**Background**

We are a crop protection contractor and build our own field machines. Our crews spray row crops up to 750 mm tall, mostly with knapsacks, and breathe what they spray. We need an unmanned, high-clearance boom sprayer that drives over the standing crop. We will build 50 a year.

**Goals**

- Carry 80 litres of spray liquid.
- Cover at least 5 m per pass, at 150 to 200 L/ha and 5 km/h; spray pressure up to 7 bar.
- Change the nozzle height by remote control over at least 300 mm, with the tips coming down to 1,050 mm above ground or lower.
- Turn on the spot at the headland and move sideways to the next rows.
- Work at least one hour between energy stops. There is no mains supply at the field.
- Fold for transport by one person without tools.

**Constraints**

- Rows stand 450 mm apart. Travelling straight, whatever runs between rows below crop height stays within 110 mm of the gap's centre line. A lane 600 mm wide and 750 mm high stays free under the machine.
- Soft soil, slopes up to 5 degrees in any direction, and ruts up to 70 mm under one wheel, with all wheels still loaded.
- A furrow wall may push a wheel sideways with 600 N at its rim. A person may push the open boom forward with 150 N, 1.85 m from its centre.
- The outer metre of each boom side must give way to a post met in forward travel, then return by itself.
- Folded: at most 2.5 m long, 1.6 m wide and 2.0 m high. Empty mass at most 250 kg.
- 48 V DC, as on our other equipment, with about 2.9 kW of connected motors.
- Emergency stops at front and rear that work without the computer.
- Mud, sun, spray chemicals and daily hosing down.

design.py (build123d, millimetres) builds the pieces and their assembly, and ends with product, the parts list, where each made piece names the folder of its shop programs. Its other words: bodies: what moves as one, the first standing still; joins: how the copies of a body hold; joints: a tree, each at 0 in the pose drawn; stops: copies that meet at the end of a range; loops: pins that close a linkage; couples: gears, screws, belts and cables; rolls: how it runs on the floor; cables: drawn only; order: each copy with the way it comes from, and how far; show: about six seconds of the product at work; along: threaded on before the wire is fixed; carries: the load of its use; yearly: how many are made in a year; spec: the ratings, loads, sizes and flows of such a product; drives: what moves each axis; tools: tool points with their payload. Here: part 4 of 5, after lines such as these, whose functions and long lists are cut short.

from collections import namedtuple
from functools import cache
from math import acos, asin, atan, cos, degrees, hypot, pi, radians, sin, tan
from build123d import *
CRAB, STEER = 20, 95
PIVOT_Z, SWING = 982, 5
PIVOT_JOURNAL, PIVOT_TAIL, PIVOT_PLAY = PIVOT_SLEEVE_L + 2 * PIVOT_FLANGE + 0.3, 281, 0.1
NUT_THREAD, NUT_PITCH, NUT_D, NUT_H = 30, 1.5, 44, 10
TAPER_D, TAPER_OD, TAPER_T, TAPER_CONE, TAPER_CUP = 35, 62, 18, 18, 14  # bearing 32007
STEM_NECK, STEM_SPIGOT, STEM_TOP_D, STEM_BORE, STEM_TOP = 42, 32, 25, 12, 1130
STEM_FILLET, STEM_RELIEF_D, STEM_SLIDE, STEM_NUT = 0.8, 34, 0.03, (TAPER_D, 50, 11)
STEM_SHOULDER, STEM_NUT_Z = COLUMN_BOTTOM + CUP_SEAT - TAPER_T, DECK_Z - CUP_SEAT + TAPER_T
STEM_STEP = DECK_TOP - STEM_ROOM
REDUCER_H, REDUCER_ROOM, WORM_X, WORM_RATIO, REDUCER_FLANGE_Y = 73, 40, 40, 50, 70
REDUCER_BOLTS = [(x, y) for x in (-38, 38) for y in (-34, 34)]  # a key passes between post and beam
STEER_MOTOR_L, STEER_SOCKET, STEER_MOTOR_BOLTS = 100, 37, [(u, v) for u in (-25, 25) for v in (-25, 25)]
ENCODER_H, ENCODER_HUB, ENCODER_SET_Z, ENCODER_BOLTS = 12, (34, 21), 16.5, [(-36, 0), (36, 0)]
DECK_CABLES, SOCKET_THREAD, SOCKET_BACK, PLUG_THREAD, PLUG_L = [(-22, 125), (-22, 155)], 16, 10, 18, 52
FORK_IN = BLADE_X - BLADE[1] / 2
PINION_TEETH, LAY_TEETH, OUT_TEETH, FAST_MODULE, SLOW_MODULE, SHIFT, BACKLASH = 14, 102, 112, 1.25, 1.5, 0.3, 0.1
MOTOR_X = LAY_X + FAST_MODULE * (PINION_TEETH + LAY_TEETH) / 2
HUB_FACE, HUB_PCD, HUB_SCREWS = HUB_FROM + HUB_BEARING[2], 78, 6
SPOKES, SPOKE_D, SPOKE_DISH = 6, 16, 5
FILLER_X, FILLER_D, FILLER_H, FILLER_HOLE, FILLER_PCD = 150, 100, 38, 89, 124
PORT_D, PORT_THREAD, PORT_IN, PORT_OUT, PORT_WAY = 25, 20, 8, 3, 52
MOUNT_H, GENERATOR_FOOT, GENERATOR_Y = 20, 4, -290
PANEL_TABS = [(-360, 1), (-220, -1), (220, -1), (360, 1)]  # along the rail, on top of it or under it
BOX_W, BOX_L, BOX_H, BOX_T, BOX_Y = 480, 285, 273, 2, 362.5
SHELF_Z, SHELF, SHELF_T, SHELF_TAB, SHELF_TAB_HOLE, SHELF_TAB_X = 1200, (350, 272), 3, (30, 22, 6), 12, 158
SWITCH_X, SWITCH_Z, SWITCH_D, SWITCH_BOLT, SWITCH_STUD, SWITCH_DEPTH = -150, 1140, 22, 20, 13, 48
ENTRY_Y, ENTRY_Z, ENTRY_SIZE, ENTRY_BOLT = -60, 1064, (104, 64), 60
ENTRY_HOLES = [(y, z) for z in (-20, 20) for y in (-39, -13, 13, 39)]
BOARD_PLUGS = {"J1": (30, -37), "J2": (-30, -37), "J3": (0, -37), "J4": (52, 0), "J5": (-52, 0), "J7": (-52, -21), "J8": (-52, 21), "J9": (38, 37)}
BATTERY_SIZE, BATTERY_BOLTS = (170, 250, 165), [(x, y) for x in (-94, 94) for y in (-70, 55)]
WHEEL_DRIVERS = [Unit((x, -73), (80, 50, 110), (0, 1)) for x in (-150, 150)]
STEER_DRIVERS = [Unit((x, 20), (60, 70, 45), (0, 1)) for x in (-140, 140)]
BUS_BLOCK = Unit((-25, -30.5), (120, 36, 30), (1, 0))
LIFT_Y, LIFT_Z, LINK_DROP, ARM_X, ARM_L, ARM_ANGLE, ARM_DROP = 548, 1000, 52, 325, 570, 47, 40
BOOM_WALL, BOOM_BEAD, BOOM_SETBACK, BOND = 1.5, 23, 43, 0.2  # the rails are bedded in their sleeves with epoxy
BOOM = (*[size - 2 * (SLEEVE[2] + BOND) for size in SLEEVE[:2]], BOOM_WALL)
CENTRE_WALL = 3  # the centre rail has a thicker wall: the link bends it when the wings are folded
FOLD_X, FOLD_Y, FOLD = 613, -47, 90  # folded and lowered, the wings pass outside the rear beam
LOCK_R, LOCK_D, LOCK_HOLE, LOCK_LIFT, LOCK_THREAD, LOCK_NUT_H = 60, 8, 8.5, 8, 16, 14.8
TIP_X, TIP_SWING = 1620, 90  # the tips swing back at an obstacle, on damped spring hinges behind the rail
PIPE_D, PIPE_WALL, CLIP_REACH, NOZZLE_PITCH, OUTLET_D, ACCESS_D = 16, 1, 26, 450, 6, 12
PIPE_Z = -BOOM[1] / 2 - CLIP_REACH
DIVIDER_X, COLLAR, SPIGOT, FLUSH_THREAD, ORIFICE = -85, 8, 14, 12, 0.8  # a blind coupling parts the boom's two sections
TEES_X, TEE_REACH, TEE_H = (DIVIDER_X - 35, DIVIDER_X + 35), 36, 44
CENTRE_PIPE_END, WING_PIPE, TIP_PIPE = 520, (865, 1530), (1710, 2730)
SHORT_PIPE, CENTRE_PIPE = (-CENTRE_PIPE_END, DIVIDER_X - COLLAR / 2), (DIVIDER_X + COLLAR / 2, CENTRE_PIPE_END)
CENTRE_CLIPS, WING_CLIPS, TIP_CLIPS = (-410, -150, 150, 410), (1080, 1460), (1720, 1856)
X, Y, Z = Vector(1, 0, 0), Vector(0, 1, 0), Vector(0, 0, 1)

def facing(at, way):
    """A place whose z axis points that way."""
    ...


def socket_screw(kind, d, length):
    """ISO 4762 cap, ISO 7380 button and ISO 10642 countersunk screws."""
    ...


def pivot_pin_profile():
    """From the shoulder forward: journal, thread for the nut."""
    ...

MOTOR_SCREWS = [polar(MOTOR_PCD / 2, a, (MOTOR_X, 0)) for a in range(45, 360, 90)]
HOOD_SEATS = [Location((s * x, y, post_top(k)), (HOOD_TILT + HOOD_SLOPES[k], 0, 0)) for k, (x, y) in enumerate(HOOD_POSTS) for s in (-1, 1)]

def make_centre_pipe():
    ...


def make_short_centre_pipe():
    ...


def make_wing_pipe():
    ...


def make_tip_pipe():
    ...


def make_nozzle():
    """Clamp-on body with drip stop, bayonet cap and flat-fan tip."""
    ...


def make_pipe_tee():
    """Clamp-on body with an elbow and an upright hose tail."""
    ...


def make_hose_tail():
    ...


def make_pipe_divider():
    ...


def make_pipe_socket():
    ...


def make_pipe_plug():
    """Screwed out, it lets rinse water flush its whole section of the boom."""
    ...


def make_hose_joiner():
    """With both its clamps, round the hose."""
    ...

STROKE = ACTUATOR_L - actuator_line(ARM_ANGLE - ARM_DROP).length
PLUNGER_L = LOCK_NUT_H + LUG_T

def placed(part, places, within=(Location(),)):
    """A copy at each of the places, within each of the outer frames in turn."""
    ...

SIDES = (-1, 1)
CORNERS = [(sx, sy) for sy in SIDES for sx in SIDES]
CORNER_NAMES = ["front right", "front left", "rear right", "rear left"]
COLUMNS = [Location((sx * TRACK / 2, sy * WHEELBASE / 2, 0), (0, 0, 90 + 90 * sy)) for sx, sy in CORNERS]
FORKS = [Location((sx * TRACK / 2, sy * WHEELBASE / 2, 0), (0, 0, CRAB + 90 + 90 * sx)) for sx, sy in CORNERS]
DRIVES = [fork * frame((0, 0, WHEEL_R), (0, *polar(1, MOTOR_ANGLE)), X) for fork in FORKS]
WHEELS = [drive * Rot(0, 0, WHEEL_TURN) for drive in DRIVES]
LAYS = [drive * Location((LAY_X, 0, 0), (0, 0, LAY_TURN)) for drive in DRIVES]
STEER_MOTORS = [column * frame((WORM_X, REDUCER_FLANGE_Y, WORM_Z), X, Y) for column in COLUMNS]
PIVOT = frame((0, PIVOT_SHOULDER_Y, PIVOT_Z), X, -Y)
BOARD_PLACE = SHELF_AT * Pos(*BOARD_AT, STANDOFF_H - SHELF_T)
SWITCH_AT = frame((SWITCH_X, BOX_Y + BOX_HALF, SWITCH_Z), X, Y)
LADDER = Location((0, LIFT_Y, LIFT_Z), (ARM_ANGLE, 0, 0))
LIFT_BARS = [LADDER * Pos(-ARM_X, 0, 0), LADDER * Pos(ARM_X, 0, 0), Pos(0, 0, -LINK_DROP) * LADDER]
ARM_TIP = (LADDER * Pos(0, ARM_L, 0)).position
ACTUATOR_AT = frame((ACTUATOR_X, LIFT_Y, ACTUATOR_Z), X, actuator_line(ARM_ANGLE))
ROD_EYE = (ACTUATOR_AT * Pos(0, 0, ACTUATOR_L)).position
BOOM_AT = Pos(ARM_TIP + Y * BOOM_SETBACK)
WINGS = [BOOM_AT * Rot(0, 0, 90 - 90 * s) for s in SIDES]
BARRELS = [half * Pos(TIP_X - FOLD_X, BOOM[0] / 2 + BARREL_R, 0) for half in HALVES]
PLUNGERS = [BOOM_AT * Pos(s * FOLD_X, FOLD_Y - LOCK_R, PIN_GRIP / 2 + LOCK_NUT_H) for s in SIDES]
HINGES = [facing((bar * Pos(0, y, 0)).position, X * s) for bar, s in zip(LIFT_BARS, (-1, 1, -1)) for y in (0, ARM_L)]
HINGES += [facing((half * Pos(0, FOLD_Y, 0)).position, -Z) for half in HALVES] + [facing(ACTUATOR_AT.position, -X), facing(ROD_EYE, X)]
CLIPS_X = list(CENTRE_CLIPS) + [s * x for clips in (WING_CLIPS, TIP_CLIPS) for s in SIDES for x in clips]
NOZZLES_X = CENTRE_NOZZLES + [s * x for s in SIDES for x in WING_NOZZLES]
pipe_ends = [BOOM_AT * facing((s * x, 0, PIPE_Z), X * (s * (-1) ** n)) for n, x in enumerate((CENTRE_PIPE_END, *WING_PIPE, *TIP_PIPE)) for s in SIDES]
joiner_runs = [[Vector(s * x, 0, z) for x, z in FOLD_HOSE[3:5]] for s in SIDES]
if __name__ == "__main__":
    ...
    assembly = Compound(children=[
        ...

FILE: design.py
        *placed(socket_screw("button", 6, 12), [(x, 0, (CENTRE_WALL if x in CENTRE_CLIPS else BOOM_WALL) - BOOM[1] / 2) for x in CLIPS_X], [BOOM_AT]),  # Clip screw
        BOOM_AT * Pos(sum(CENTRE_PIPE) / 2, 0, PIPE_Z) * make_centre_pipe(),  # Centre pipe-1
        BOOM_AT * Pos(sum(SHORT_PIPE) / 2, 0, PIPE_Z) * make_short_centre_pipe(),  # Short centre pipe-1
        BOOM_AT * facing((SHORT_PIPE[1], 0, PIPE_Z), X) * make_pipe_divider(),  # Pipe divider-1
        *placed(make_wing_pipe(), [(sum(WING_PIPE) / 2, 0, PIPE_Z)], WINGS),  # Wing pipe
        *placed(make_tip_pipe(), [(sum(TIP_PIPE) / 2, 0, PIPE_Z)], WINGS),  # Tip pipe
        *placed(make_nozzle(), [(x, 0, PIPE_Z) for x in NOZZLES_X], [BOOM_AT]),  # Nozzle
        *placed(make_pipe_tee(), [(x, 0, PIPE_Z) for x in TEES_X], [BOOM_AT]),  # Pipe tee
        *placed(make_hose_tail(), pipe_ends[:-2]),  # Hose tail
        *placed(make_hose_joiner(), [facing((a + b) / 2, b - a) for a, b in joiner_runs], [BOOM_AT]),  # Hose joiner
        *placed(make_pipe_socket(), pipe_ends[-2:]),  # Pipe socket
        *placed(make_pipe_plug(), [(0, 0, COLLAR)], pipe_ends[-2:]),  # Pipe plug
    ])

# ---------------------------------------------------------------- Pieces
BLACK, GREEN, GREY, ZINC = "black paint", "#0c7a55 plastic", "#a4acb3 paint", "zinc steel"
S235, S355, C45, GEAR_STEEL = "mild steel S235", "structural steel S355", "steel C45", "case-hardening steel 16MnCr5"
SHEET_ALLOY, PLATE_ALLOY, RAIL_ALLOY, STAINLESS = "aluminium 5052-H32", "aluminium 6061-T6", "aluminium 6063-T6", "stainless steel 304"


def made(names, material, finish, **more):
    return {name: {"folder": name.lower().replace(" ", "_"), "material": material, "finish": finish, **more} for name in names.split(", ")}


def bought(names, what, finish=None, grams=None, **more):
    return {name: {"bought": what, **({"finish": finish} if finish else {}), **({"grams": grams} if grams else {}), **more} for name in names.split(", ")}


def thread(d, start, end, male=False, pitch=None):
    return {"male": male, "d": d, "pitch": pitch or {4: 0.7, 5: 0.8, 6: 1}[d], "from": list(start), "to": list(end)}


WORM_UNIT = "hollow-shaft worm reducer, centres 40, 50:1, bore 25, 60 N m running and 120 N m short-time, self-locking"
STEER_UNIT = "brushless motor 48 V 150 W 3000 rpm with 6:1 planetary head and Hall sensors"
WHEEL_UNIT = "flat brushless motor 48 V 500 W 3000 rpm with Hall sensors, spring-applied brake and pinion shaft, IP67"
ENCODER_UNIT, TAPER_UNIT = "absolute magnetic ring encoder 12 V, 14 bit, with set-screw hub for shaft 25", "tapered roller bearing 32007, 35 x 62 x 18"
GENERATOR_UNIT = "petrol engine generator 48 V DC 2 kW with starter, rectifier, CAN charge regulator, energise-to-run relay, fan and guarded muffler"
FUEL_UNIT, REAR_STOP_UNIT = "fuel tank 1 litre with vented cap and tap", "emergency stop button 22 for a panel, normally closed, 12 V 3 A, IP65"
HINGE_UNIT = "stainless hydraulic spring hinge 140 x 65 with leaves of 4, closing with 4 N m, 8 N m at its stop of 90 degrees; opens undamped, shuts at 60 degrees/s at most"
LID_UNIT, STOP_UNIT = "tank lid 140 with breather and screw ring", "emergency stop button in its box, normally closed, 12 V 3 A, IP65"
SPRAY_UNIT = "spray control unit 12 V 18 W: proportional regulator 2 to 7 bar with pressure sensor, flow meter and two section valves"
ACTUATOR_UNIT, PLUNGER_UNIT = "linear actuator 48 V 60 W, 3000 N, stroke 50, self-locking, with CAN driver and potentiometer", "spring index plunger M16 x 1.5, hardened pin 8, with rest position"
PORT_MALE = [thread(PORT_THREAD, (0, 0, 0), (0, 0, -PORT_IN - PORT_OUT), True, 1.5)]

PIECES = {
    **made("Front beam, Rear beam, Rail, Front cross member, Middle cross member, Tank cross member, Gusset, Front hood post, Rear hood post, Post cap, Panel tab", S235, BLACK),
    **made("Deck, Foot plate, Stop lug, Column post, Waist tube, Clamp pad, Crown, Stop arm, Blade bush, Wheel centre, Tank band", S235, BLACK),
    **made("Arm lug, Link foot, Actuator foot, Actuator lug, Hinge boss, Boom bracket, Boom lug, Link lug, Root sleeve, Wing sleeve, Fold ear, Fold quadrant", S235, BLACK),
    **made("Pivot sleeve, Axle stop, Bearing cup, Clamp strap, Inner blade, Outer blade, Spoke, Rim, Lift arm, Lift bar", S355, BLACK),
    **made("Pivot pin", S355, BLACK, threads=[thread(NUT_THREAD, (0, 0, pivot_pin_profile()[-1][1]), (0, 0, PIVOT_JOURNAL + 3), True, NUT_PITCH)]),
    **made("Stem", S355, BLACK, threads=[thread(TAPER_D, (0, 0, STEM_STEP), (0, 0, STEM_NUT_Z - 1), True, NUT_PITCH)]),
    **made("Pivot washer", S235, ZINC),
    **made("Pivot bush", "phosphor bronze", "bronze"),
    **made("Outer case, Inner case", PLATE_ALLOY, GREY),
    **made("Output gear, Lay gear, Lay shaft", GEAR_STEEL, "steel"),
    **made("Hub", C45, BLACK),
    **made("Axle, Hub spacer, Case spacer, Hinge pin", C45, ZINC),
    **made("Tyre", "rubber NR", "#33261f rubber"),
    **made("Steering cover, Hood, Box cover", "ASA", GREEN),
    **made("Tank", "HDPE", "#1674d4 plastic"),
    **made("Side panel", SHEET_ALLOY, "#c3e23a paint", inside=BLACK),
    **made("Box, Box front, Box side, Shelf tab", SHEET_ALLOY, GREY),
    **made("Tank tray, Pump plate, End guard", SHEET_ALLOY, BLACK),
    **made("Shelf", SHEET_ALLOY, "aluminium"),
    **made("Centre boom, Right boom, Left boom, Right tip boom, Left tip boom", RAIL_ALLOY, "aluminium"),
    **made("Mast", RAIL_ALLOY, BLACK),
    **made("Centre pipe, Short centre pipe, Wing pipe, Tip pipe", STAINLESS, "stainless steel"),
    **made("Output board", "FR4", "green plastic"),
    **bought("Reducer case", WORM_UNIT, "aluminium", 1200, threads=[thread(6, (*p, -REDUCER_H / 2), (*p, 14 - REDUCER_H / 2)) for p in REDUCER_BOLTS]
             + [thread(4, (*p, REDUCER_H / 2), (*p, REDUCER_H / 2 - 10)) for p in ENCODER_BOLTS]
             + [thread(4, (WORM_X + u, REDUCER_FLANGE_Y, v), (WORM_X + u, REDUCER_FLANGE_Y - 8, v)) for u, v in STEER_MOTOR_BOLTS]),
    **bought("Worm wheel", WORM_UNIT, "bronze", 750),
    **bought("Worm", WORM_UNIT, "steel", 300),
    **bought("Steering motor", STEER_UNIT, BLACK, 1160),
    **bought("Steering motor shaft", STEER_UNIT, "steel", 40),
    **bought("Encoder", ENCODER_UNIT, "black plastic", 70),
    **bought("Encoder ring", ENCODER_UNIT, "aluminium", 25, threads=[thread(4, (-ENCODER_HUB[0] / 2, 0, ENCODER_SET_Z), (-STEM_TOP_D / 2, 0, ENCODER_SET_Z))]),
    **bought("Wheel motor", WHEEL_UNIT, GREY, 1800, threads=[thread(5, (x - MOTOR_X, y, 0), (x - MOTOR_X, y, 10)) for x, y in MOTOR_SCREWS]),
    **bought("Wheel rotor", WHEEL_UNIT, "steel", 700),
    **bought("Stem bearing cone", TAPER_UNIT, "steel", 145),
    **bought("Stem bearing cup", TAPER_UNIT, "steel", 80),
    **bought("Hub bearing inner ring, Hub bearing outer ring", "BEARING 6205"),  # sealed on both sides, clearance C3
    **bought("Lay bearing inner ring, Lay bearing outer ring", "BEARING 6901"),  # clearance C3
    **bought("Slinger", "V-ring 40 S", "black rubber", material="rubber NBR"),
    **bought("Stem seal", "shaft seal 42 x 62 x 7", "black rubber", material="rubber NBR"),
    **bought("Hub seal", "double-lip shaft seal 70 x 85 x 8", "black rubber", material="rubber NBR"),
    **bought("Stem nut", "self-locking shaft nut M35 x 1.5", "blackened steel", material="steel C45", threads=[thread(TAPER_D, (0, 0, 0), (0, 0, STEM_NUT[2]), pitch=NUT_PITCH)]),
    **bought("Pivot cap", "push-on dust cap 52", "black rubber", material="rubber NBR"),
    **bought("Grease nipple", "grease nipple DIN 71412 A M6, long", ZINC, material="free-cutting steel 11SMnPb30", threads=[thread(6, (0, 0, 0), (0, 0, -4), True)]),
    **bought("Pivot nut", "self-locking shaft nut M30 x 1.5", "blackened steel", material="steel C45", threads=[thread(NUT_THREAD, (0, 0, 0), (0, 0, NUT_H), pitch=NUT_PITCH)]),
    **bought("Stem key", "parallel key DIN 6885 A 8 x 7 x 50", "steel", material=C45),
    **bought("Hub key", "parallel key DIN 6885 A 8 x 7 x 14", "steel", material=C45),
    **bought("Lay key", "parallel key DIN 6885 A 5 x 5 x 8", "steel", material=C45),
    **bought("Hinge bush", "flanged polymer bush 12 x 14 x 10", "dark grey plastic", material="acetal (POM)"),
    # Tube plugs hold by their ribs, and cable bushes by a barb; neither is drawn
    **bought("Beam plug", "ribbed tube plug 100 x 60", "black plastic", material="LDPE"),
    **bought("Crown plug", "ribbed tube plug 50 x 40", "black plastic", material="LDPE"),
    **bought("Deck socket", "keyed panel socket M16 x 1.5, 12 crimp contacts, 30 A, IP67", "black plastic", 12,
             threads=[thread(SOCKET_THREAD, (0, 0, 0), (0, 0, 6), True, 1.5), thread(PLUG_THREAD, (0, 0, -15), (0, 0, -3), True, 1)]),
    **bought("Leg plug", "keyed cable plug with coupling ring, 12 crimp contacts, 30 A, IP67", "black plastic", 20, threads=[thread(PLUG_THREAD, (0, 0, -4), (0, 0, -15), pitch=1)]),
    **bought("Stem bush", "bell-mouthed cable bush 11 for a bore of 18", "black plastic", material="acetal (POM)"),
    **bought("Rail plug", "push-in plug for a hole of 9", "black rubber", material="rubber EPDM"),
    **bought("Box drain", "push-in drain and breather for a hole of 10", "black rubber", material="rubber EPDM"),
    **bought("Box seal", "edge seal for sheet 2 with butyl adhesive in its channel and a side bulb of EPDM sponge, joined to a ring", "black rubber", 130, material="foam"),
    **bought("Heat mat", "self-adhesive glass-fibre heat mat 3, aluminium-faced", "aluminium", 150, material="felt"),
    **bought("Crown cable bush", "push-in cable bush 11 for a hole of 13", "black rubber", material="rubber EPDM"),
    **bought("Blade cable bush", "push-in cable bush 15 for a hole of 18", "black rubber", material="rubber EPDM"),
    **bought("Mast grommet", "cable plug 5 for a tube bore of 13", "black rubber", material="rubber EPDM"),
    **bought("Band pad", "self-adhesive foam strip 30 x 20", "black rubber", material="foam"),
    **bought("Side pad", "self-adhesive firm foam strip 50 x 10", "black rubber", material="foam"),
    **bought("Tray pad", "self-adhesive firm foam strip 50 x 6", "black rubber", material="foam"),
    **bought("Cover spacer", "self-adhesive rubber washer 5 x 14 x 5", "black rubber", material="rubber EPDM"),
    **bought("Filler gasket", "flat gasket 2 for the tank lid's ring", "black rubber", material="rubber FKM"),
    **bought("Hood washer, Cover washer", "self-adhesive rubber washer 5 x 14 x 3", "black rubber", material="rubber EPDM"),
    **bought("Lip washer", "rubber washer 4 x 8 x 1.5", "black rubber", material="rubber EPDM"),
    **bought("Rubber mount", "rubber mount 30 x 20, M6 stud and M6 hole", "black rubber", 35, threads=[thread(6, (0, 0, 0), (0, 0, -11), True), thread(6, (0, 0, MOUNT_H), (0, 0, MOUNT_H - 10))]),
    **bought("Generator", GENERATOR_UNIT, BLACK, 16000),
    **bought("Air filter", GENERATOR_UNIT, "aluminium", 200),
    **bought("Fuel tank", FUEL_UNIT, "#d8202c plastic", 350, material="HDPE"),
    **bought("Fuel cap", FUEL_UNIT, "black plastic", 20, material="HDPE"),
    **bought("Filler ring", LID_UNIT, "black plastic", 110, material="PP", threads=[thread(FILLER_D + 10, (0, 0, FILLER_H), (0, 0, 10), True, 4)]),
    **bought("Filler lid", LID_UNIT, "black plastic", 110, material="PP", threads=[thread(FILLER_D + 10, (0, 0, 16), (0, 0, FILLER_H), pitch=4)]),
    **bought("Tank boss", "spin-weld tank boss M20 x 1.5", "black plastic", material="HDPE", threads=[thread(PORT_THREAD, (0, 0, PORT_OUT), (0, 0, -PORT_IN), pitch=1.5)]),
    **bought("Suction tail", "hose tail 19, M20 x 1.5, with O-ring and pick-up tube", "black plastic", material="PP", threads=PORT_MALE),
    **bought("Return tail", "hose tail 10, M20 x 1.5, with O-ring", "black plastic", material="PP", threads=PORT_MALE),
    **bought("Drain plug", "plug M20 x 1.5 with O-ring", "black plastic", material="PP", threads=PORT_MALE),
    **bought("Strainer", "suction strainer, 50 mesh, with shut-off valve", "black plastic", 300),
    **bought("Pump", "diaphragm pump 48 V 250 W, 18 L/min, 7 bar, with driver", BLACK, 2800),
    **bought("Regulator, Flow meter", SPRAY_UNIT, "black plastic", 250),
    **bought("Boom valves", SPRAY_UNIT, "black plastic", 600),
    **bought("Nozzle", "clamp-on nozzle body for pipe 16, with drip stop and 110 degree flat-fan tip of size 015", "black plastic", 35, material="acetal (POM)"),
    **bought("Pipe tee", "clamp-on tee for pipe 16, with elbow and hose tail 8", "black plastic", material="acetal (POM)"),
    **bought("Hose tail", "weld-in hose tail 8 for pipe 16 x 1", "stainless steel", material=STAINLESS),
    **bought("Hose joiner", "hose joiner 8 with two clamps", "stainless steel", material=STAINLESS),
    **bought("Pipe divider", "weld-in blind coupling for pipe 16 x 1", "stainless steel", material=STAINLESS),
    **bought("Pipe socket", "weld-in socket M12 x 1 for pipe 16 x 1", "stainless steel", material=STAINLESS, threads=[thread(FLUSH_THREAD, (0, 0, COLLAR), (0, 0, -4), pitch=1)]),
    **bought("Pipe plug", "flush plug M12 x 1 with O-ring", "black plastic", material="PP", threads=[thread(FLUSH_THREAD, (0, 0, 0), (0, 0, -10), True, 1)]),
    **bought("Spring hinge", HINGE_UNIT, "stainless steel", 280, material=STAINLESS),
    **bought("Spring hinge leaf", HINGE_UNIT, "stainless steel", 230, material=STAINLESS),
    **bought("Pipe clip, Mast clip", "pipe clip 16 with M6 foot", "black plastic", 12, material="PA6", threads=[thread(6, (0, 0, CLIP_REACH), (0, 0, CLIP_REACH - 14))]),
    **bought("Actuator", ACTUATOR_UNIT, BLACK, 1600),
    **bought("Actuator rod", ACTUATOR_UNIT, "stainless steel", 300),
    **bought("Plunger body", PLUNGER_UNIT, "blackened steel", 45, threads=[thread(LOCK_THREAD, (0, 0, 0), (0, 0, -PLUNGER_L), True, 1.5)]),
    **bought("Plunger pin", PLUNGER_UNIT, "black plastic", 30, material="steel C45"),
    **bought("Battery", "LiFePO4 battery 48 V 20 Ah, 60 A and 100 A for 30 s, with protection board and thermistor", "#24406e plastic", 9000),
    **bought("Main switch", "battery isolator 58 V 100 A, panel mount, IP65", "black plastic", 150, threads=[thread(4, (s * SWITCH_BOLT, 0, 0), (s * SWITCH_BOLT, 0, -8)) for s in SIDES]),
    **bought("Wheel driver", "dual brushless driver 48 V 2 x 30 A with supply current limit, brake outputs and safe-stop input, CAN", "aluminium", 550),
    **bought("Steering driver", "dual brushless servo driver 48 V 2 x 8 A with encoder inputs and safe-stop input, CAN", "aluminium", 250),
    **bought("Main fuse", "fuse block 58 V with separate fuses of 80 A, 50 A and 5 A", "black plastic", 90),
    **bought("Bus block", "covered distribution block 58 V 100 A with six branch fuses, minus bar and signal terminals", "black plastic", 180),
    **bought("Contactor", "contactor 48 V 100 A, coil 12 V 6 W, with a precharge resistor and relay that only its coil's supply closes", "black plastic", 300),
    **bought("Converter", "DC converter 48 V to 12 V 10 A, fused", "aluminium", 300),
    **bought("Computer", "navigation computer 12 V 15 W with RTK receiver, inertial unit, radio and CAN", "dark grey paint", 450),
    **bought("Antenna", "satellite and radio antenna with mast socket", "#1b5fc0 plastic", 150),
    **bought("Stop box", STOP_UNIT, "black plastic", 70),
    **bought("Stop button", STOP_UNIT, "#d8202c plastic", 30),
    **bought("Rear stop button", REAR_STOP_UNIT, "#d8202c plastic", 30, threads=[thread(SWITCH_D, (0, 0, 0), (0, 0, -12), True, 1.5)]),
    **bought("Rear stop contact", REAR_STOP_UNIT, "black plastic", 40, threads=[thread(SWITCH_D, (0, 0, 0), (0, 0, -13), pitch=1.5)]),
    **bought("Entry plate", "cable entry plate with eight membranes and strain relief, IP65", "black plastic", 50, material="PA6"),
    **bought("Rivet nut, Guard nut, Leaf nut, Track stop nut", "flush rivet nut M6", ZINC, material="cold-heading steel C10C", threads=[thread(6, (0, 0, 0), (0, 0, -13))]),
    **bought("Filler nut", "closed-end rivet nut M6", "stainless steel", material=STAINLESS, threads=[thread(6, (0, 0, 0), (0, 0, -14))]),
    # Screws without a lock nut go in with medium thread locker; the clamp screws are drawn to 15 N m.
    **bought("Clamp screw", "ISO4762 M10x80", "blackened steel"),
    **bought("Reducer screw", "ISO4762 M6x16"),
    **bought("Generator screw, Track stop", "ISO4762 M6x12"),
    **bought("Steering motor screw", "ISO4762 M4x16"),
    **bought("Encoder screw", "ISO4762 M4x10"),
    **bought("Encoder set screw", "ISO4026 M4x5"),
    **bought("Grease plug", "ISO4026 M10x8"),
    **bought("Cover screw, Driver screw, Unit screw, Switch screw", "ISO7380 M4x8"),
    **bought("Pump screw, Entry screw", "ISO7380 M4x10"),
    **bought("Battery screw, Shelf screw", "ISO7380 M5x10"),
    **bought("Hood screw, Box cover screw", "ISO7380 M5x16"),
    **bought("Mast screw, Clip screw", "ISO7380 M6x12"),
    **bought("Filler screw", "ISO7380 M6x16", "stainless steel"),
    **bought("Hub screw", "ISO7380 M6x20"),
    **bought("Leaf screw, Guard screw, Tank screw, Pump plate screw, Box screw", "ISO7380 M6x16"),
    **bought("Case screw", "ISO10642 M4x35"),
    **bought("Wheel motor screw", "ISO10642 M5x16"),
    **bought("Axle bolt", "ISO4017 M10x40"),
    **bought("Torque bolt", "ISO4017 M10x30"),
    **bought("Sleeve bolt", "ISO4017 M6x80"),
    **bought("Sleeve nut", "ISO7040 M6"),
    **bought("Fuel tank nut, Panel nut", "ISO7040 M5"),
    **bought("Board screw", "ISO7045 M3x6"),
    **bought("Stop box screw", "TAPPING 4.2x9.5"),
    **bought("Case dowel", "ISO2338 4x14"),
    **bought("Pin clip", "DIN6799 10"),
    **bought("Pin shim", "shim ring DIN 988 12 x 18 x 1", "stainless steel", material=STAINLESS),
    **bought("Plunger nut", "ISO4032 M16x1.5", BLACK),
    **bought("Clinch nut", "CLINCH M5"),
    **bought("Pump nut, Driver nut, Entry nut, Unit nut", "CLINCH M4"),
    **bought("Band stud, Panel stud", "STUD M5x15"),
    **bought("Standoff", "STANDOFF M3x10"),
}

# ---------------------------------------------------------------- Bodies, joins and order of assembly
PER_LEG = {"Column post": 2, "Bearing cup": 2, "Clamp pad": 2, "Clamp strap": 2, "Clamp screw": 4, "Stem bearing cup": 2, "Stem bearing cone": 2, "Stop lug": 2, "Deck socket": 2, "Leg plug": 2,
           "Reducer screw": 4, "Steering motor screw": 4, "Encoder screw": 2, "Cover screw": 4, "Lip washer": 4, "Crown plug": 2, "Blade bush": 3, "Axle bolt": 2, "Case screw": 8,
           "Case dowel": 2, "Wheel motor screw": 4, "Lay bearing inner ring": 2, "Lay bearing outer ring": 2, "Hub bearing inner ring": 2, "Hub bearing outer ring": 2,
           "Hub screw": HUB_SCREWS, "Spoke": SPOKES}


def copies(name, first=1, last=None):
    return [f"{name}-{n}" for n in range(first, (last or first) + 1)]


def of_leg(k, names):
    return [copy for name in names.split(", ") for n in [PER_LEG.get(name, 1)] for copy in copies(name, k * n + 1, k * n + n)]


def aim(place, way):
    """A direction of a placed piece, in the product's frame."""
    return (place * Pos(way)).position - place.position


def put(names, way=None, travel=60):
    step = {"put": [names] if isinstance(names, str) else list(names)}
    return {**step, "from": [round(v, 6) for v in way], "travel": travel} if way else step


def group(name, *steps):
    return {"group": name, "steps": list(steps)}


def joined(names, to, how):
    return [[name, to, how] for name in names]


def leg_joins(k):
    one, each = (lambda name: of_leg(k, name)[0]), (lambda names: of_leg(k, names))
    cups, bushes = each("Bearing cup"), each("Blade bush")
    joins = joined(each("Column post, Stop lug") + cups[:1], one("Foot plate"), "weld") + joined(each("Column post") + cups[1:], one("Deck"), "weld") + joined(cups, one("Waist tube"), "weld")
    joins += [[pad, post, "weld"] for pad, post in zip(each("Clamp pad"), each("Column post"))] + [[race, cup, "press"] for race, cup in zip(each("Stem bearing cup"), cups)]
    joins += joined(each("Stem, Stop arm, Inner blade, Outer blade"), one("Crown"), "weld") + joined(bushes[:1], one("Outer blade"), "weld") + joined(bushes[1:], one("Inner blade"), "weld")
    joins += joined(each("Spoke"), one("Wheel centre"), "weld") + joined(each("Spoke"), one("Rim"), "weld") + [[one("Tyre"), one("Rim"), "overmould"]]
    joins += joined(each("Crown plug, Crown cable bush"), one("Crown"), "press") + joined(each("Slinger, Stem bush") + each("Stem bearing cone")[:1], one("Stem"), "press")
    joins += [[one("Blade cable bush"), one("Inner blade"), "press"], [one("Stem seal"), cups[0], "press"], [one("Hub seal"), one("Outer case"), "press"]] + joined(each("Case dowel"), one("Inner case"), "press")
    joins += joined(each("Hub bearing outer ring"), one("Hub"), "press") + joined(each("Lay bearing inner ring, Lay gear"), one("Lay shaft"), "press")
    return joins + [[one("Output gear"), one("Hub"), "glue"]]  # its key drives; a press fit would pinch the bearing under it

def leg_order(k):
    one, each, corner = (lambda name: of_leg(k, name)[0]), (lambda names: of_leg(k, names)), CORNER_NAMES[k]
    inward, beam, key = aim(FORKS[k], X), aim(COLUMNS[k], Y), lambda place: aim(place[k], X)
    cups, races, cones, bushes = each("Bearing cup"), each("Stem bearing cup"), each("Stem bearing cone"), each("Blade bush")
    hub_bearings = list(zip(each("Hub bearing inner ring"), each("Hub bearing outer ring")))
    lay_bearings = list(zip(each("Lay bearing inner ring"), each("Lay bearing outer ring")))
    return [
        group(f"{corner} wheel", put(one("Rim")), put(one("Wheel centre"), -inward), put(each("Spoke"), -inward), put(one("Tyre"), inward)),
        group(f"{corner} lay shaft", put(one("Lay shaft")), put(one("Lay key"), key(LAYS), 20), put(one("Lay gear"), inward, 30), put(lay_bearings[0], -inward, 20), put(lay_bearings[1], inward, 20)),
        group(f"{corner} gears", put(one("Output gear")), put(f"@{corner} lay shaft", key(DRIVES), 80)),
        group(f"{corner} outer case", put(one("Outer case")), put(one("Hub seal"), -inward, 20), put(one("Grease plug"), -inward, 20)),
        group(f"{corner} inner case", put(one("Inner case")), put(each("Case dowel"), -inward, 20), put(each("Wheel motor, Wheel rotor"), inward, 40), put(each("Wheel motor screw"), -inward, 40)),
        group(f"{corner} drive", put(one("Hub")), put(hub_bearings[0], -inward, 30), put(one("Hub spacer"), inward, 70), put(hub_bearings[1], inward, 30), put(one("Axle"), -inward, 110),
              put(f"@{corner} outer case", inward), put(one("Hub key"), inward, 0) | {"path": [list(key(WHEELS) * 6), list(inward * 40)]}, put(f"@{corner} gears", inward),
              put(one("Case spacer"), inward, 40), put(f"@{corner} inner case", inward), put(each("Case screw"), -inward), put(f"@{corner} wheel", -inward, 80), put(each("Hub screw"), -inward, 40)),
        group(f"{corner} fork", put(one("Crown")), put(one("Stem"), Z, 70), put(one("Stop arm"), aim(COLUMNS[k] * Rot(0, 0, CRAB), Y), 70), put(each("Inner blade, Outer blade"), -Z), put(bushes[:1], -inward, 40), put(bushes[1:], inward, 40),
              put(one("Crown cable bush")) | {"path": [[0, 0, 14], list(inward * 30)]}, put(each("Crown plug")[:1], -inward, 20), put(each("Crown plug")[1:] + each("Blade cable bush"), inward, 20),
              put(one("Slinger"), Z, 380), put(one("Stem seal"), Z, 360), put(cones[0], Z, 350)),
        group(f"{corner} steering drive", put(each("Reducer case, Worm wheel, Worm")), put(each("Steering motor, Steering motor shaft"), beam, 40), put(each("Steering motor screw"), beam, 120)),
        group(f"{corner} leg", put(cups[0]), put(one("Waist tube"), Z), put(cups[1], Z), put(one("Foot plate"), -Z), put(one("Deck"), Z), put(each("Column post"), -beam, 120), put(each("Clamp pad"), beam, 200),
              put(each("Stop lug"), -Z), put(races[0], -Z), put(races[1], Z), put(f"@{corner} fork", -Z, 360), put(cones[1], Z, 140), put(one("Stem nut"), Z, 120), put(one("Stem key"), inward, 20),
              put(f"@{corner} steering drive", Z, 110), *[put(each("Reducer screw")[n::2]) | {"path": [[0, 0, -25], list(beam * (80 * s))]} for n, s in enumerate(SIDES)],
              put(each("Encoder, Encoder ring"), Z, 30), put(each("Encoder screw"), Z, 30), put(one("Encoder set screw"), -inward, 20), put(one("Stem bush"), Z, 20), put(each("Deck socket"), -Z, 20),
              put(f"@{corner} drive", -Z, 400), put(each("Axle bolt")[:1], -inward), put(each("Axle bolt")[1:] + each("Torque bolt"), inward)),
        put(f"@{corner} leg", -beam, 400), put(each("Clamp strap"), beam, 120), put(each("Clamp screw"), beam, 190), put(each("Leg plug"), -Z, 20),
        put(one("Steering cover"), Z, 130), put(each("Lip washer"), Z, 30), put(each("Cover screw"), Z, 30),
    ]


def bushed(n):
    """Steps that weld in the boss of hinge n, and steps that bush it."""
    way = aim(HINGES[n - 1], Z)
    return [put(f"Hinge boss-{n}", way, 50)], [put(f"Hinge bush-{2 * n - 1}", -way, 20), put(f"Hinge bush-{2 * n}", way, 20)]


def pinned(*hinges):
    return [step for n in hinges for step in (put(f"Hinge pin-{n}", -aim(HINGES[n - 1], Z), 55), put(f"Pin shim-{n}", aim(HINGES[n - 1], Z), 12), put(f"Pin clip-{n}", -aim(HINGES[n - 1], X), 20))]


def hinge_parts(*hinges):
    return [copy for n in hinges for copy in copies("Hinge boss", n) + copies("Hinge bush", 2 * n - 1, 2 * n)]


def pins(*hinges):
    return [f"{name}-{n}" for n in hinges for name in ("Hinge pin", "Pin shim", "Pin clip")]


def of_side(k, name, count, first=1):
    """The right (0) or left (1) side's share of the copies that begin at first."""
    return copies(name, first + k * count, first + (k + 1) * count - 1)


def wing_parts(k):
    parts = [f"{name}-{k + 1}" for name in ("Wing sleeve", "Wing pipe", "Rail plug", "Hose joiner", "Spring hinge")] + [WING_RAILS[k], f"Hose tail-{k + 3}", f"Hose tail-{k + 5}"]
    parts += [copy for name, first in (("Fold quadrant", 1), ("Sleeve bolt", 11), ("Sleeve nut", 11), ("Pipe clip", 5), ("Clip screw", 5)) for copy in of_side(k, name, 2, first)]
    return parts + of_side(k, "Leaf nut", 4)[:2] + of_side(k, "Leaf screw", 4)[:2] + of_side(k, "Nozzle", 5, 4)[:2] + hinge_parts(k + 7)


def tip_parts(k):
    parts = [f"{name}-{k + 1}" for name in ("End guard", "Tip pipe", "Pipe socket", "Pipe plug", "Spring hinge leaf")] + [TIP_RAILS[k], f"Hose tail-{k + 7}"]
    parts += [copy for name, first in (("Guard screw", 1), ("Guard nut", 1), ("Pipe clip", 9), ("Clip screw", 9)) for copy in of_side(k, name, 2, first)]
    return parts + of_side(k, "Leaf nut", 4)[2:] + of_side(k, "Leaf screw", 4)[2:] + of_side(k, "Nozzle", 5, 4)[2:]


def wing_order(k):
    out, n, side = X * SIDES[k], k + 1, WING_NAMES[k]
    two = lambda name, first: of_side(k, name, 2, first)
    nozzles, nuts, screws = of_side(k, "Nozzle", 5, 4), of_side(k, "Leaf nut", 4), of_side(k, "Leaf screw", 4)
    return [
        group(f"{side} pipe", put(f"Wing pipe-{n}"), put(f"Hose tail-{k + 3}", -out, 20), put(f"Hose tail-{k + 5}", out, 20), put(nozzles[:2] + two("Pipe clip", 5), -out, 750)),
        group(f"{side} tip pipe", put(f"Tip pipe-{n}"), put(f"Hose tail-{k + 7}", -out, 20), put(f"Pipe socket-{n}", out, 20), put(nozzles[2:3] + two("Pipe clip", 9), -out, 210)),
        group(f"{side} tip", put(TIP_RAILS[k]), put(two("Guard nut", 1), -Y, 20), put(nuts[2:], Y, 20), put(f"@{side} tip pipe", -Z), put(two("Clip screw", 9), Z, 100),
              put(f"End guard-{n}", out, 1020), put(two("Guard screw", 1), -Y), put(nozzles[3:], out, 520), put(f"Pipe plug-{n}", out, 20)),
        group(f"{side} wing", put(f"Wing sleeve-{n}"), put(two("Fold quadrant", 1), -Y, 80), *bushed(k + 7)[0], *bushed(k + 7)[1], put(WING_RAILS[k], out, 200), put(nuts[:2], Y, 20),
              put(f"Rail plug-{n}", -Y, 20), put(two("Sleeve bolt", 11), Z, 100), put(two("Sleeve nut", 11), -Z, 20), put(f"@{side} pipe", -Z), put(two("Clip screw", 5), Z, 100),
              put([f"Spring hinge-{n}", f"Spring hinge leaf-{n}"], Y), put(screws[:2], Y, 30), put(f"@{side} tip", -Y), put(screws[2:], Y, 30)),
        put(f"@{side} wing", out, 120), *pinned(k + 7), put([f"Plunger body-{n}", f"Plunger pin-{n}"], Z, 40), put(f"Hose joiner-{n}", -Z),
    ]


WING_NAMES, WING_RAILS, TIP_RAILS = ["right", "left"], ["Right boom-1", "Left boom-1"], ["Right tip boom-1", "Left tip boom-1"]
COLUMN_PARTS = ("Deck, Foot plate, Stop lug, Column post, Bearing cup, Waist tube, Clamp pad, Clamp strap, Clamp screw, Stem bearing cup, Stem seal, Deck socket, Leg plug, Reducer case, Reducer screw, "
                "Steering motor, Steering motor screw, Encoder, Encoder screw, Steering cover, Lip washer, Cover screw")
FORK_PARTS = ("Stem, Stem nut, Stem key, Stem bush, Stop arm, Grease plug, Stem bearing cone, Worm wheel, Encoder ring, Encoder set screw, Slinger, Crown, Crown plug, Inner blade, Outer blade, Blade bush, Crown cable bush, Blade cable bush, Axle bolt, Torque bolt, Outer case, "
              "Inner case, Case screw, Case dowel, Hub seal, Wheel motor, Wheel motor screw, Lay bearing outer ring, Axle, Hub spacer, Case spacer, Hub bearing inner ring")
BODIES = {"frame": ["Rear beam-1"],
          "front axle": ["Front beam-1", "Pivot sleeve-1", "Pivot cap-1", "Grease nipple-1", *copies("Pivot bush", 1, 2), *copies("Beam plug", 1, 2), *copies("Track stop", 1, 2), *copies("Track stop nut", 1, 2),
                         *of_leg(0, COLUMN_PARTS), *of_leg(1, COLUMN_PARTS)],
          "lift arms": [*copies("Lift arm", 1, 2), *copies("Lift bar", 1, 2), *copies("Actuator lug", 1, 2), *hinge_parts(1, 2, 3, 4), *pins(10)],
          "lift link": ["Lift arm-3", *hinge_parts(5, 6)], "actuator": ["Actuator-1"], "actuator rod": ["Actuator rod-1"],
          "boom": ["Centre boom-1", "Centre pipe-1", "Short centre pipe-1", "Pipe divider-1", *pins(2, 4, 6, 7, 8)]}
for name, count in {"Boom bracket": 3, "Boom lug": 4, "Link lug": 2, "Root sleeve": 2, "Fold ear": 4, "Plunger nut": 2, "Plunger body": 2, "Sleeve bolt": 10, "Sleeve nut": 10,
                    "Pipe clip": 4, "Clip screw": 4, "Nozzle": 3, "Pipe tee": 2, "Hose tail": 2}.items():
    BODIES["boom"] += copies(name, 1, count)


def hinge(name, on, moves, at, axis, **more):
    return {"name": name, "type": "hinge", "on": on, "moves": moves, "at": list(at), "axis": [round(v, 6) for v in axis], **more}


# The front axle swings as its wheels follow ruts and ridges.
JOINTS = [hinge("axle swing", "frame", "front axle", PIVOT.position, Y, range=[-SWING, SWING], holds_by="load"),
          hinge("arm swing", "frame", "lift arms", LADDER.position, X, range=[-ARM_DROP, 0]),
          hinge("boom pitch", "lift arms", "boom", ARM_TIP, X, range=[0, ARM_DROP]),
          hinge("link swing", "frame", "lift link", LIFT_BARS[2].position, X, range=[-ARM_DROP, 0]),
          hinge("actuator swing", "frame", "actuator", ACTUATOR_AT.position, X, range=[-ARM_DROP, 0]),
          {"name": "boom lift", "type": "slide", "on": "actuator", "moves": "actuator rod", "at": list(ROD_EYE), "axis": list(aim(ACTUATOR_AT, Z)), "range": [-round(STROKE, 1), 0]}]
STOPS = [{"joint": "axle swing", "at": SWING, "between": ["Front beam-1", "Axle stop-1"]}, {"joint": "axle swing", "at": -SWING, "between": ["Front beam-1", "Axle stop-2"]}]
COUPLES, DRIVEN = [], [{"joint": "boom lift", "by": ["Actuator-1", "Actuator rod-1"], "rated": 3000, "peak": 3600, "speed": 4, "brake": True}]
for k, corner in enumerate(CORNER_NAMES):
    n, carrier, axle_way = k + 1, "front axle" if k < 2 else "frame", aim(FORKS[k], X) * -CORNERS[k][0]
    BODIES |= {f"{corner} fork": of_leg(k, FORK_PARTS), f"{corner} worm": of_leg(k, "Worm, Steering motor shaft"), f"{corner} rotor": of_leg(k, "Wheel rotor"),
               f"{corner} wheel": of_leg(k, "Hub, Hub key, Hub bearing outer ring, Output gear, Wheel centre, Hub screw, Spoke, Rim, Tyre"),
               f"{corner} lay shaft": of_leg(k, "Lay shaft, Lay gear, Lay key, Lay bearing inner ring")}
    JOINTS += [hinge(f"{corner} steering", carrier, f"{corner} fork", (COLUMNS[k] * Pos(0, 0, STEM_SHOULDER)).position, Z, range=[-STEER - CRAB, STEER - CRAB]),
               hinge(f"{corner} worm", carrier, f"{corner} worm", STEER_MOTORS[k].position, aim(COLUMNS[k], Y)),
               hinge(f"{corner} wheel", f"{corner} fork", f"{corner} wheel", DRIVES[k].position, axle_way),
               hinge(f"{corner} lay shaft", f"{corner} fork", f"{corner} lay shaft", LAYS[k].position, axle_way),
               hinge(f"{corner} rotor", f"{corner} fork", f"{corner} rotor", (DRIVES[k] * Pos(MOTOR_X, 0, FORK_IN)).position, axle_way)]
    COUPLES += [{"follows": f"{corner} worm", "drive": f"{corner} steering", "ratio": WORM_RATIO, "between": [f"Worm-{n}", f"Worm wheel-{n}"], "unit": True},
                {"follows": f"{corner} lay shaft", "drive": f"{corner} wheel", "ratio": -OUT_TEETH / PINION_TEETH, "between": [f"Lay shaft-{n}", f"Output gear-{n}"]},
                {"follows": f"{corner} rotor", "drive": f"{corner} lay shaft", "ratio": -LAY_TEETH / PINION_TEETH, "between": [f"Wheel rotor-{n}", f"Lay gear-{n}"]}]
    # The steering motor gives 0.48 N m into 300:1 at 43% (head 95%, worm 45%, so it locks itself), the wheel motor 1.59 N m into 58.3:1 at 92%.
    DRIVEN += [{"joint": f"{corner} steering", "by": [f"Steering motor-{n}", f"Steering motor shaft-{n}"], "rated": 60, "peak": 120, "speed": 60},
               {"joint": f"{corner} wheel", "by": [f"Wheel motor-{n}", f"Wheel rotor-{n}"], "rated": 85, "peak": 150, "speed": 308, "brake": True}]
for k, side in enumerate(WING_NAMES):
    n = k + 1
    BODIES |= {f"{side} wing": wing_parts(k), f"{side} tip": tip_parts(k), f"{side} lock pin": [f"Plunger pin-{n}"]}
    # A hand lifts the lock pin; the spring inside the plunger pushes it home and keeps it there
    JOINTS += [{"name": f"{side} lock", "type": "slide", "on": "boom", "moves": f"{side} lock pin", "at": list(PLUNGERS[k].position), "axis": [0, 0, 1], "range": [0, LOCK_LIFT], "holds_by": "hand"},
               hinge(f"{side} fold", "boom", f"{side} wing", HINGES[k + 6].position, Z * -SIDES[k], range=[0, FOLD], after={f"{side} lock": LOCK_LIFT}, holds_by=[f"Plunger pin-{n}", f"Fold quadrant-{2 + k}"])]
    STOPS += [{"joint": f"{side} fold", "at": 0, "between": [f"Wing sleeve-{n}", f"Root sleeve-{n}"]}, {"joint": f"{side} fold", "at": FOLD, "between": [f"Wing sleeve-{n}", f"Fold ear-{2 * n}"]}]
    # An obstacle swings the tip back with 4 to 7 N at its end; the spring and the damper inside the hinge, which are not drawn, shut it again softly
    JOINTS += [hinge(f"{side} breakaway", f"{side} wing", f"{side} tip", BARRELS[k].position, Z * SIDES[k], range=[0, TIP_SWING], holds_by="load")]
    STOPS += [{"joint": f"{side} breakaway", "at": 0, "between": [TIP_RAILS[k], WING_RAILS[k]]}, {"joint": f"{side} breakaway", "at": TIP_SWING, "between": [f"Spring hinge leaf-{n}", f"Spring hinge-{n}"]}]
    STOPS += [{"joint": f"{side} lock", "at": at, "between": [f"Plunger pin-{n}", f"Plunger body-{n}"]} for at in (0, LOCK_LIFT)]

# Welds are MIG, on the control box and the spray pipes TIG, on the tank by spinning; those round bushes and bosses lie in the chamfer and are dressed flush.
# The gear cases are packed with grease; flange sealant on the parting face, the motor flange and the axle's seat is not drawn
BEAM_LUGS = copies("Arm lug", 1, 4) + copies("Link foot", 1, 2) + copies("Actuator foot", 1, 2)
JOINS = [join for k in range(4) for join in leg_joins(k)]
for member in ("Rear beam-1", "Front cross member-1", "Middle cross member-1", "Tank cross member-1"):
    JOINS += joined(copies("Rail", 1, 2), member, "weld")
JOINS += joined(["Pivot pin-1", *copies("Axle stop", 1, 2), *copies("Front hood post", 1, 2)], "Front cross member-1", "weld") + joined(["Pivot pin-1", *copies("Rear hood post", 1, 2)], "Middle cross member-1", "weld")
JOINS += [[cap, post, "weld"] for cap, post in zip(copies("Post cap", 1, 4), copies("Front hood post", 1, 2) + copies("Rear hood post", 1, 2))]
JOINS += joined(BEAM_LUGS + copies("Gusset", 1, 2), "Rear beam-1", "weld") + [["Pivot sleeve-1", "Front beam-1", "weld"]] + joined([*copies("Pivot bush", 1, 2), "Pivot cap-1"], "Pivot sleeve-1", "press")
JOINS += joined(copies("Beam plug", 1, 2), "Front beam-1", "press") + joined(copies("Beam plug", 3, 4), "Rear beam-1", "press")
JOINS += joined(copies("Track stop nut", 1, 2), "Front beam-1", "crimp") + joined(copies("Track stop nut", 3, 4), "Rear beam-1", "crimp")
for member, first, last in (("Front cross member-1", 1, 2), ("Middle cross member-1", 3, 7), ("Tank cross member-1", 8, 12), ("Rear beam-1", 13, 17)):
    JOINS += joined(copies("Rivet nut", first, last), member, "crimp")
JOINS += joined(copies("Tank boss", 1, 3), "Tank-1", "weld") + joined(copies("Filler nut", 1, 4), "Tank-1", "crimp") + joined(copies("Pump nut", 1, 10), "Pump plate-1", "press")
JOINS += joined(["Box front-1", *copies("Box side", 1, 2), "Shelf tab-2", "Shelf tab-4"], "Box-1", "weld") + joined([*copies("Box side", 1, 2), "Shelf tab-1", "Shelf tab-3"], "Box front-1", "weld")
JOINS += joined(copies("Tray pad", 1, 2), "Tank tray-1", "glue") + [["Heat mat-1", "Hood-1", "glue"], ["Box seal-1", "Box-1", "glue"]]
JOINS += joined(copies("Clinch nut", 1, 4) + copies("Driver nut", 1, 8) + ["Box drain-1"], "Box-1", "press") + [["Mast grommet-1", "Mast-1", "press"]]
JOINS += [[f"Hood washer-{2 * n - 1}", f"Post cap-{n}", "glue"] for n in range(1, 5)] + [[f"Cover spacer-{n}", f"Box side-{(n + 1) // 2}", "glue"] for n in range(1, 5)]
JOINS += joined(copies("Standoff", 1, 4) + copies("Unit nut", 1, 10), "Shelf-1", "press") + joined(copies("Mast clip", 1, 2), "Mast-1", "clamp") + [["Antenna-1", "Mast-1", "glue"]]
JOINS += joined(copies("Actuator lug", 1, 2), "Lift bar-1", "weld") + joined(copies("Link lug", 1, 2), "Boom bracket-2", "weld")
for k, (pipe, nozzles) in enumerate((("Short centre pipe-1", copies("Nozzle", 1)), ("Centre pipe-1", copies("Nozzle", 2, 3)))):
    JOINS += joined(of_side(k, "Pipe clip", 2) + nozzles + [f"Pipe tee-{k + 1}"], pipe, "clamp") + joined([f"Hose tail-{k + 1}", "Pipe divider-1"], pipe, "weld")
JOINS += joined(copies("Boom bracket", 1, 3) + copies("Root sleeve", 1, 2), "Centre boom-1", "glue")
JOINS += [[f"Hinge boss-{n}", f"Lift arm-{(n + 1) // 2}", "weld"] for n in range(1, 7)] + [[f"Hinge bush-{n}", f"Hinge boss-{(n + 1) // 2}", "press"] for n in range(1, 17)]
for k in (0, 1):
    n, two, nozzles, nuts = k + 1, lambda name, first=1: of_side(k, name, 2, first), of_side(k, "Nozzle", 5, 4), of_side(k, "Leaf nut", 4)
    JOINS += joined(two("Band stud"), f"Tank band-{n}", "press") + joined(two("Clinch nut", 5) + two("Entry nut"), f"Box side-{n}", "press") + joined(copies("Lift bar", 1, 2), f"Lift arm-{n}", "weld")
    JOINS += joined(copies("Panel tab", 4 * k + 1, 4 * n), f"Rail-{n}", "weld") + joined(copies("Panel stud", 4 * k + 1, 4 * n), f"Side panel-{n}", "press")
    JOINS += joined(two("Boom lug"), f"Boom bracket-{2 * k + 1}", "weld") + joined(two("Fold ear"), f"Root sleeve-{n}", "weld")
    JOINS += [[f"Gusset-{n}", f"Rail-{n}", "weld"], [f"Plunger nut-{n}", f"Fold ear-{2 + k}", "weld"], [f"Band pad-{n}", f"Tank band-{n}", "glue"], [f"Side pad-{n}", f"Rail-{n}", "glue"]]
    JOINS += joined(nuts[:2], WING_RAILS[k], "crimp") + joined(nuts[2:] + two("Guard nut"), TIP_RAILS[k], "crimp") + [[f"Rail plug-{n}", WING_RAILS[k], "press"], [f"Wing sleeve-{n}", WING_RAILS[k], "glue"]]
    JOINS += joined(two("Fold quadrant"), f"Wing sleeve-{n}", "weld") + joined(two("Fold quadrant"), f"Hinge boss-{k + 7}", "weld")
    JOINS += joined(two("Pipe clip", 5) + nozzles[:2], f"Wing pipe-{n}", "clamp") + joined([f"Hose tail-{k + 3}", f"Hose tail-{k + 5}"], f"Wing pipe-{n}", "weld")
    JOINS += joined(two("Pipe clip", 9) + nozzles[2:], f"Tip pipe-{n}", "clamp") + joined([f"Hose tail-{k + 7}", f"Pipe socket-{n}"], f"Tip pipe-{n}", "weld")

HOOD_UP = [aim(seat, Z) for seat in HOOD_SEATS]
ORDER = [
    put("Front cross member-1"), put("Pivot pin-1", -Y, 320), put("Middle cross member-1", Y), put("Rail-1", -X), put("Rail-2", X), put("Tank cross member-1", Z), put("Rear beam-1", Y),
    put(copies("Axle stop", 1, 2) + copies("Front hood post", 1, 2) + copies("Rear hood post", 1, 2), Z), put(copies("Post cap", 1, 4), Z), put(BEAM_LUGS, Y), put(copies("Gusset", 1, 2), -Z),
    put(copies("Panel tab", 1, 4), -X, 30), put(copies("Panel tab", 5, 8), X, 30),
    put(copies("Rivet nut", 1, 14), Z, 30), put(copies("Rivet nut", 15, 17) + copies("Track stop nut", 3, 4), -Z, 30), put("Beam plug-3", -X, 30), put("Beam plug-4", X, 30),
    group("front beam", put("Front beam-1"), put("Pivot sleeve-1", -Y, 100), put("Pivot bush-1", Y, 40), put("Pivot bush-2", -Y, 40), put("Grease nipple-1", Z, 20),
          put(copies("Track stop nut", 1, 2), -Z, 30), put("Beam plug-1", -X, 30), put("Beam plug-2", X, 30)),
    put("@front beam", -Y, 130), put("Pivot washer-1", -Y, 30), put("Pivot nut-1", -Y, 30), put("Pivot cap-1", -Y, 50), put(copies("Track stop", 1, 4), -Z, 20),
    *[step for k in range(4) for step in leg_order(k)],
    group("tank", put("Tank-1"), put(copies("Filler nut", 1, 4), Z, 20), put("Filler gasket-1", Z, 20), put("Filler ring-1", Z, 20), put(copies("Filler screw", 1, 4), Z), put("Filler lid-1", Z, 40),
          put(copies("Tank boss", 1, 2), Y, 20), put("Tank boss-3", -Z, 20), put("Drain plug-1", -Z, 20)),
    put("Tank tray-1", Z, 150), put("Tray pad-1", Y, 20), put("Tray pad-2", -Y, 20), put("Side pad-1", X, 20), put("Side pad-2", -X, 20),
    put("@tank", Z, 500), put(["Suction tail-1", "Return tail-1"], Y, 30),
    *[step for n in (1, 2) for step in (group(f"band {n}", put(f"Tank band-{n}"), put(copies("Band stud", 2 * n - 1, 2 * n), -Z, 30), put(f"Band pad-{n}", -Z, 30)), put(f"@band {n}", Z, 400))],
    put(copies("Tank screw", 1, 6), Z, 30), put(["Fuel tank-1", "Fuel cap-1"], Z, 30), put(copies("Fuel tank nut", 1, 4), Z, 30),
    group("pump plate", put("Pump plate-1"), put(copies("Pump nut", 1, 10), -Z, 20), put(["Strainer-1", "Pump-1"], Z), put(["Regulator-1", "Flow meter-1", "Boom valves-1"], Z, 110),
          put(copies("Pump screw", 1, 10), Z, 30)),
    put("@pump plate", -Z, 130), put(copies("Pump plate screw", 1, 3), -Z, 30),
    put(copies("Rubber mount", 1, 4), Z, 30), put(["Generator-1", "Air filter-1"], Z, 350), put(copies("Generator screw", 1, 4), Z, 30),
    put(["Stop box-1", "Stop button-1"], Z), put(copies("Stop box screw", 1, 2), Z, 20),
    group("shelf", put("Shelf-1"), put(copies("Standoff", 1, 4) + copies("Unit nut", 1, 10), -Z, 20), put(["Main fuse-1", "Contactor-1", "Bus block-1", "Converter-1", "Computer-1"], Z), put(copies("Unit screw", 1, 10), Z, 30),
          put("Output board-1", Z), put(copies("Board screw", 1, 4), Z, 20)),
    group("control box", put("Box-1"), put("Box front-1", -Y), put("Box side-1", -X), put("Box side-2", X), put(copies("Shelf tab", 1, 4), Z, 110),
          put(copies("Clinch nut", 1, 4) + copies("Driver nut", 1, 8), -Z, 20), put(copies("Clinch nut", 5, 6) + copies("Entry nut", 1, 2), X, 20), put(copies("Clinch nut", 7, 8) + copies("Entry nut", 3, 4), -X, 20),
          put(copies("Mast clip", 1, 2), Y), put(copies("Mast screw", 1, 2), -Y, 30), put("Main switch-1") | {"path": [[0, -60, 0], [0, 0, 200]]}, put(copies("Switch screw", 1, 2), Y, 20),
          put("Rear stop contact-1") | {"path": [[0, -60, 0], [0, 0, 200]]}, put("Rear stop button-1", Y, 20), put("Box drain-1", -Z, 20),
          put(copies("Wheel driver", 1, 2) + copies("Steering driver", 1, 2), Z, 300), put(copies("Driver screw", 1, 8), Z, 30),
          put("Battery-1", Z, 300), put(copies("Battery screw", 1, 4), Z, 30), put("Entry plate-1", -X), put("Entry plate-2", X), put(copies("Entry screw", 1, 2), -X, 20), put(copies("Entry screw", 3, 4), X, 20)),
    put("@control box", Z, 400), put(copies("Box screw", 1, 4), Z, 30), put("@shelf", Z, 130), put(copies("Shelf screw", 1, 4), Z, 20),
    put("Box seal-1", Z, 20), put(copies("Cover spacer", 1, 2), -X, 20), put(copies("Cover spacer", 3, 4), X, 20), put("Box cover-1", Z),
    put(copies("Cover washer", 1, 2), -X, 20), put(copies("Cover washer", 3, 4), X, 20), put(copies("Box cover screw", 1, 2), -X, 30), put(copies("Box cover screw", 3, 4), X, 30),
    put("Mast-1", Z, 260), put("Mast grommet-1", -Z, 20), put("Antenna-1", Z, 40),
    group("lift arms", put("Lift bar-1"), put("Lift arm-1", -X), put("Lift arm-2", X), put("Lift bar-2", Z), put(copies("Actuator lug", 1, 2), aim(LADDER, -Z)),
          *[step for stage in (0, 1) for n in (1, 2, 3, 4) for step in bushed(n)[stage]]),
    put("@lift arms", Y, 100), *pinned(1, 3), put(["Actuator-1", "Actuator rod-1"], aim(LADDER, -Z), 100), *pinned(9, 10),
    group("lift link", put("Lift arm-3"), *[step for stage in (0, 1) for n in (5, 6) for step in bushed(n)[stage]]),
    put("@lift link", aim(LADDER, -Z), 100), *pinned(5),
    *[group(f"bracket {n}", put(f"Boom bracket-{n}"), put(lugs, -Y)) for n, lugs in ((1, copies("Boom lug", 1, 2)), (2, copies("Link lug", 1, 2)), (3, copies("Boom lug", 3, 4)))],
    *[group(f"root {n}", put(f"Root sleeve-{n}"), put(copies("Fold ear", 2 * n - 1, 2 * n), -Y), put(f"Plunger nut-{n}", Z, 30)) for n in (1, 2)],
    group("centre pipe", put("Centre pipe-1"), put("Pipe divider-1", -X, 20), put("Short centre pipe-1", -X, 20), put("Hose tail-1", -X, 20), put("Hose tail-2", X, 20),
          put(copies("Nozzle", 1, 3) + copies("Pipe clip", 1, 4) + copies("Pipe tee", 1, 2), X, 1020)),
    group("boom centre", put("Centre boom-1"), put("@bracket 2", X, 700), put("@bracket 1", -X, 400), put("@bracket 3", X, 400), put("@root 1", -X, 130), put("@root 2", X, 130),
          put(copies("Sleeve bolt", 1, 10), Z, 100), put(copies("Sleeve nut", 1, 10), -Z, 20), put("@centre pipe", -Z), put(copies("Clip screw", 1, 4), Z, 100)),
    put("@boom centre", Y, 100), *pinned(2, 4, 6), *wing_order(0), *wing_order(1),
    group("hood", put("Hood-1"), put("Heat mat-1", -Z)), put([f"Hood washer-{n}" for n in (1, 3, 5, 7)], Z, 20), put("@hood", Z, 100), put([f"Hood washer-{n}" for n in (2, 4, 6, 8)], Z, 20),
    put(copies("Hood screw", 1, 2), HOOD_UP[0], 30), put(copies("Hood screw", 3, 4), HOOD_UP[2], 30),
    *[step for n, s in zip((1, 2), SIDES) for step in (group(f"panel {n}", put(f"Side panel-{n}"), put(copies("Panel stud", 4 * n - 3, 4 * n), X * s, 20)),
                                                       {"put": [f"@panel {n}"], "path": [[18 * s, 0, 0], [0, 0, 450]]},
                                                       *[{"put": [nut], "path": [[-20 * s, 0, 0], [0, 0, 450 * up]]} for nut, (_, up) in zip(copies("Panel nut", 4 * n - 3, 4 * n), PANEL_TABS)])],
]

# ---------------------------------------------------------------- Cables and hoses
# Rails
#   Charging: generator (2 kW, 42 A) -> 50 A fuse -> battery (20 Ah), 6 mm2, ahead of the main switch; its regulator holds 54.6 V and lets 20 A at most into the battery.
#   48 V live: battery -> main switch -> 80 A fuse -> contactor, 16 mm2; behind that fuse by 5 A to the converter. Minus: battery -> bus block, 16 mm2, and from there to every load.
#   48 V drive bus, 74 A at most: contactor -> bus block -> by 30 A and 6 mm2 to each wheel driver (held to 25 A), by 10 A and 1.5 mm2 to each steering driver (8 A) and the pump (6 A),
#     and by 5 A to the lift actuator (1.5 A). Each of these leads has plus, minus and CAN in one sheath, and the drivers' leads also the safe-stop pair; the signals come from output board J7.
#   12 V, 10 A: converter -> computer (1.3 A) and output board J1 (2.4 A with coils and valves).
# Stop loop
#   12 V -> front button (J2) -> rear button (J9) -> contactor coil (J3), drivers' safe-stop inputs (J7), engine's run relay (J8) and section valves (J4).
#   Either button, or the main switch, takes the power from wheels, steering, lift and pump, stops the engine and shuts the valves, with no help from the computer.
#   The safe-stop input blocks a driver's bridges and brake outputs, so the brakes close even while rolling wheels feed the bus.
# Loads and inputs
#   Wheel motors, Hall sensors and brakes: the wheel driver of their side; one wheel cable each (3 x 2 mm2 and 7 x 0.14 mm2), plugged in under the deck.
#     The motor's own lead is drawn up through blade, crown and stem with bare crimp contacts, which then click into the deck socket.
#   Steering motors, Hall sensors and encoders: the steering driver of their side; one steering cable each, plugged in likewise, and a lead on to the encoder.
#   Pump and lift actuator: their own drivers; pump cable and actuator cable.
#   Section valves, regulator, flow meter and pressure sensor: output board J4; spray cable.
#   Engine start and charge regulator: CAN from J8; engine lead. Antenna: computer; coaxial cable. CAN runs from the computer to the board's J5.
# Cables and hoses are tied to the rails and the right lift arm, and each hose end has a clamp; ties and clamps are not drawn
RED_WIRE, BLACK_WIRE, YELLOW_HOSE, WHITE_HOSE = "#c8201c rubber", "black rubber", "#f0c81e rubber", "#e4e2d8 rubber"


def cable(d, finish, *way):
    """Straight runs between corners, bent to a little over three diameters. A name in the way gives the body of the corners after it."""
    body, corners = "frame", []
    for item in way:
        if isinstance(item, str):
            body = item
        else:
            corners.append((body, Vector(item)))
    ways = [(b - a).normalized() for (_, a), (_, b) in zip(corners, corners[1:])]
    through = [(*corners[0], ways[0])]
    for (body, p), a, b in zip(corners[1:], ways, ways[1:]):
        r, half = 3.2 * d, radians(a.get_angle(b)) / 2
        middle = [(body, p + (b - a).normalized() * r * (1 / cos(half) - 1), (a + b).normalized())] * (half > 0.5)
        through += [(body, p - a * r * tan(half), a), *middle, (body, p + b * r * tan(half), b)]
    through.append((*corners[-1], ways[-1]))
    return {"d": d, "finish": finish, "through": [[body, [round(v, 2) for v in p], [round(v, 4) for v in way]] for body, p, way in through]}


def within(place, *points):
    return [(place * Pos(p)).position for p in points]


LANES = [BOX_Y + ENTRY_Y + y for y, _ in ENTRY_HOLES[:4]]
LOW_ROW, HIGH_ROW = [ENTRY_Z + z for _, z in ENTRY_HOLES[::4]]
WHEEL_FACE, STEER_FACE = [units[1].at[0] + units[1].size[0] / 2 for units in (WHEEL_DRIVERS, STEER_DRIVERS)]
RISER, BATTERY_FACE, TERMINAL_Z = 212, BATTERY_SIZE[0] / 2, SHELF_Z + 16
BUS_RIGHT, BUS_LEFT = [BUS_BLOCK.at[0] + s * BUS_BLOCK.size[0] / 2 for s in SIDES]
BUS_FRONT, BUS_REAR = [BOX_Y + BUS_BLOCK.at[1] + s * BUS_BLOCK.size[1] / 2 for s in SIDES]
BUS_TOP = SHELF_Z + BUS_BLOCK.size[2]


def board_plug(name, high=44):
    """The last two corners of a lead that comes down on a plug of the output board."""
    return within(BOARD_PLACE, (*BOARD_PLUGS[name], high), (*BOARD_PLUGS[name], 9))


def switch_stud(side):
    """The last two corners of a lead to the main switch."""
    return within(SWITCH_AT, (side * SWITCH_STUD, 0, -SWITCH_DEPTH - 35), (side * SWITCH_STUD, 0, -SWITCH_DEPTH))
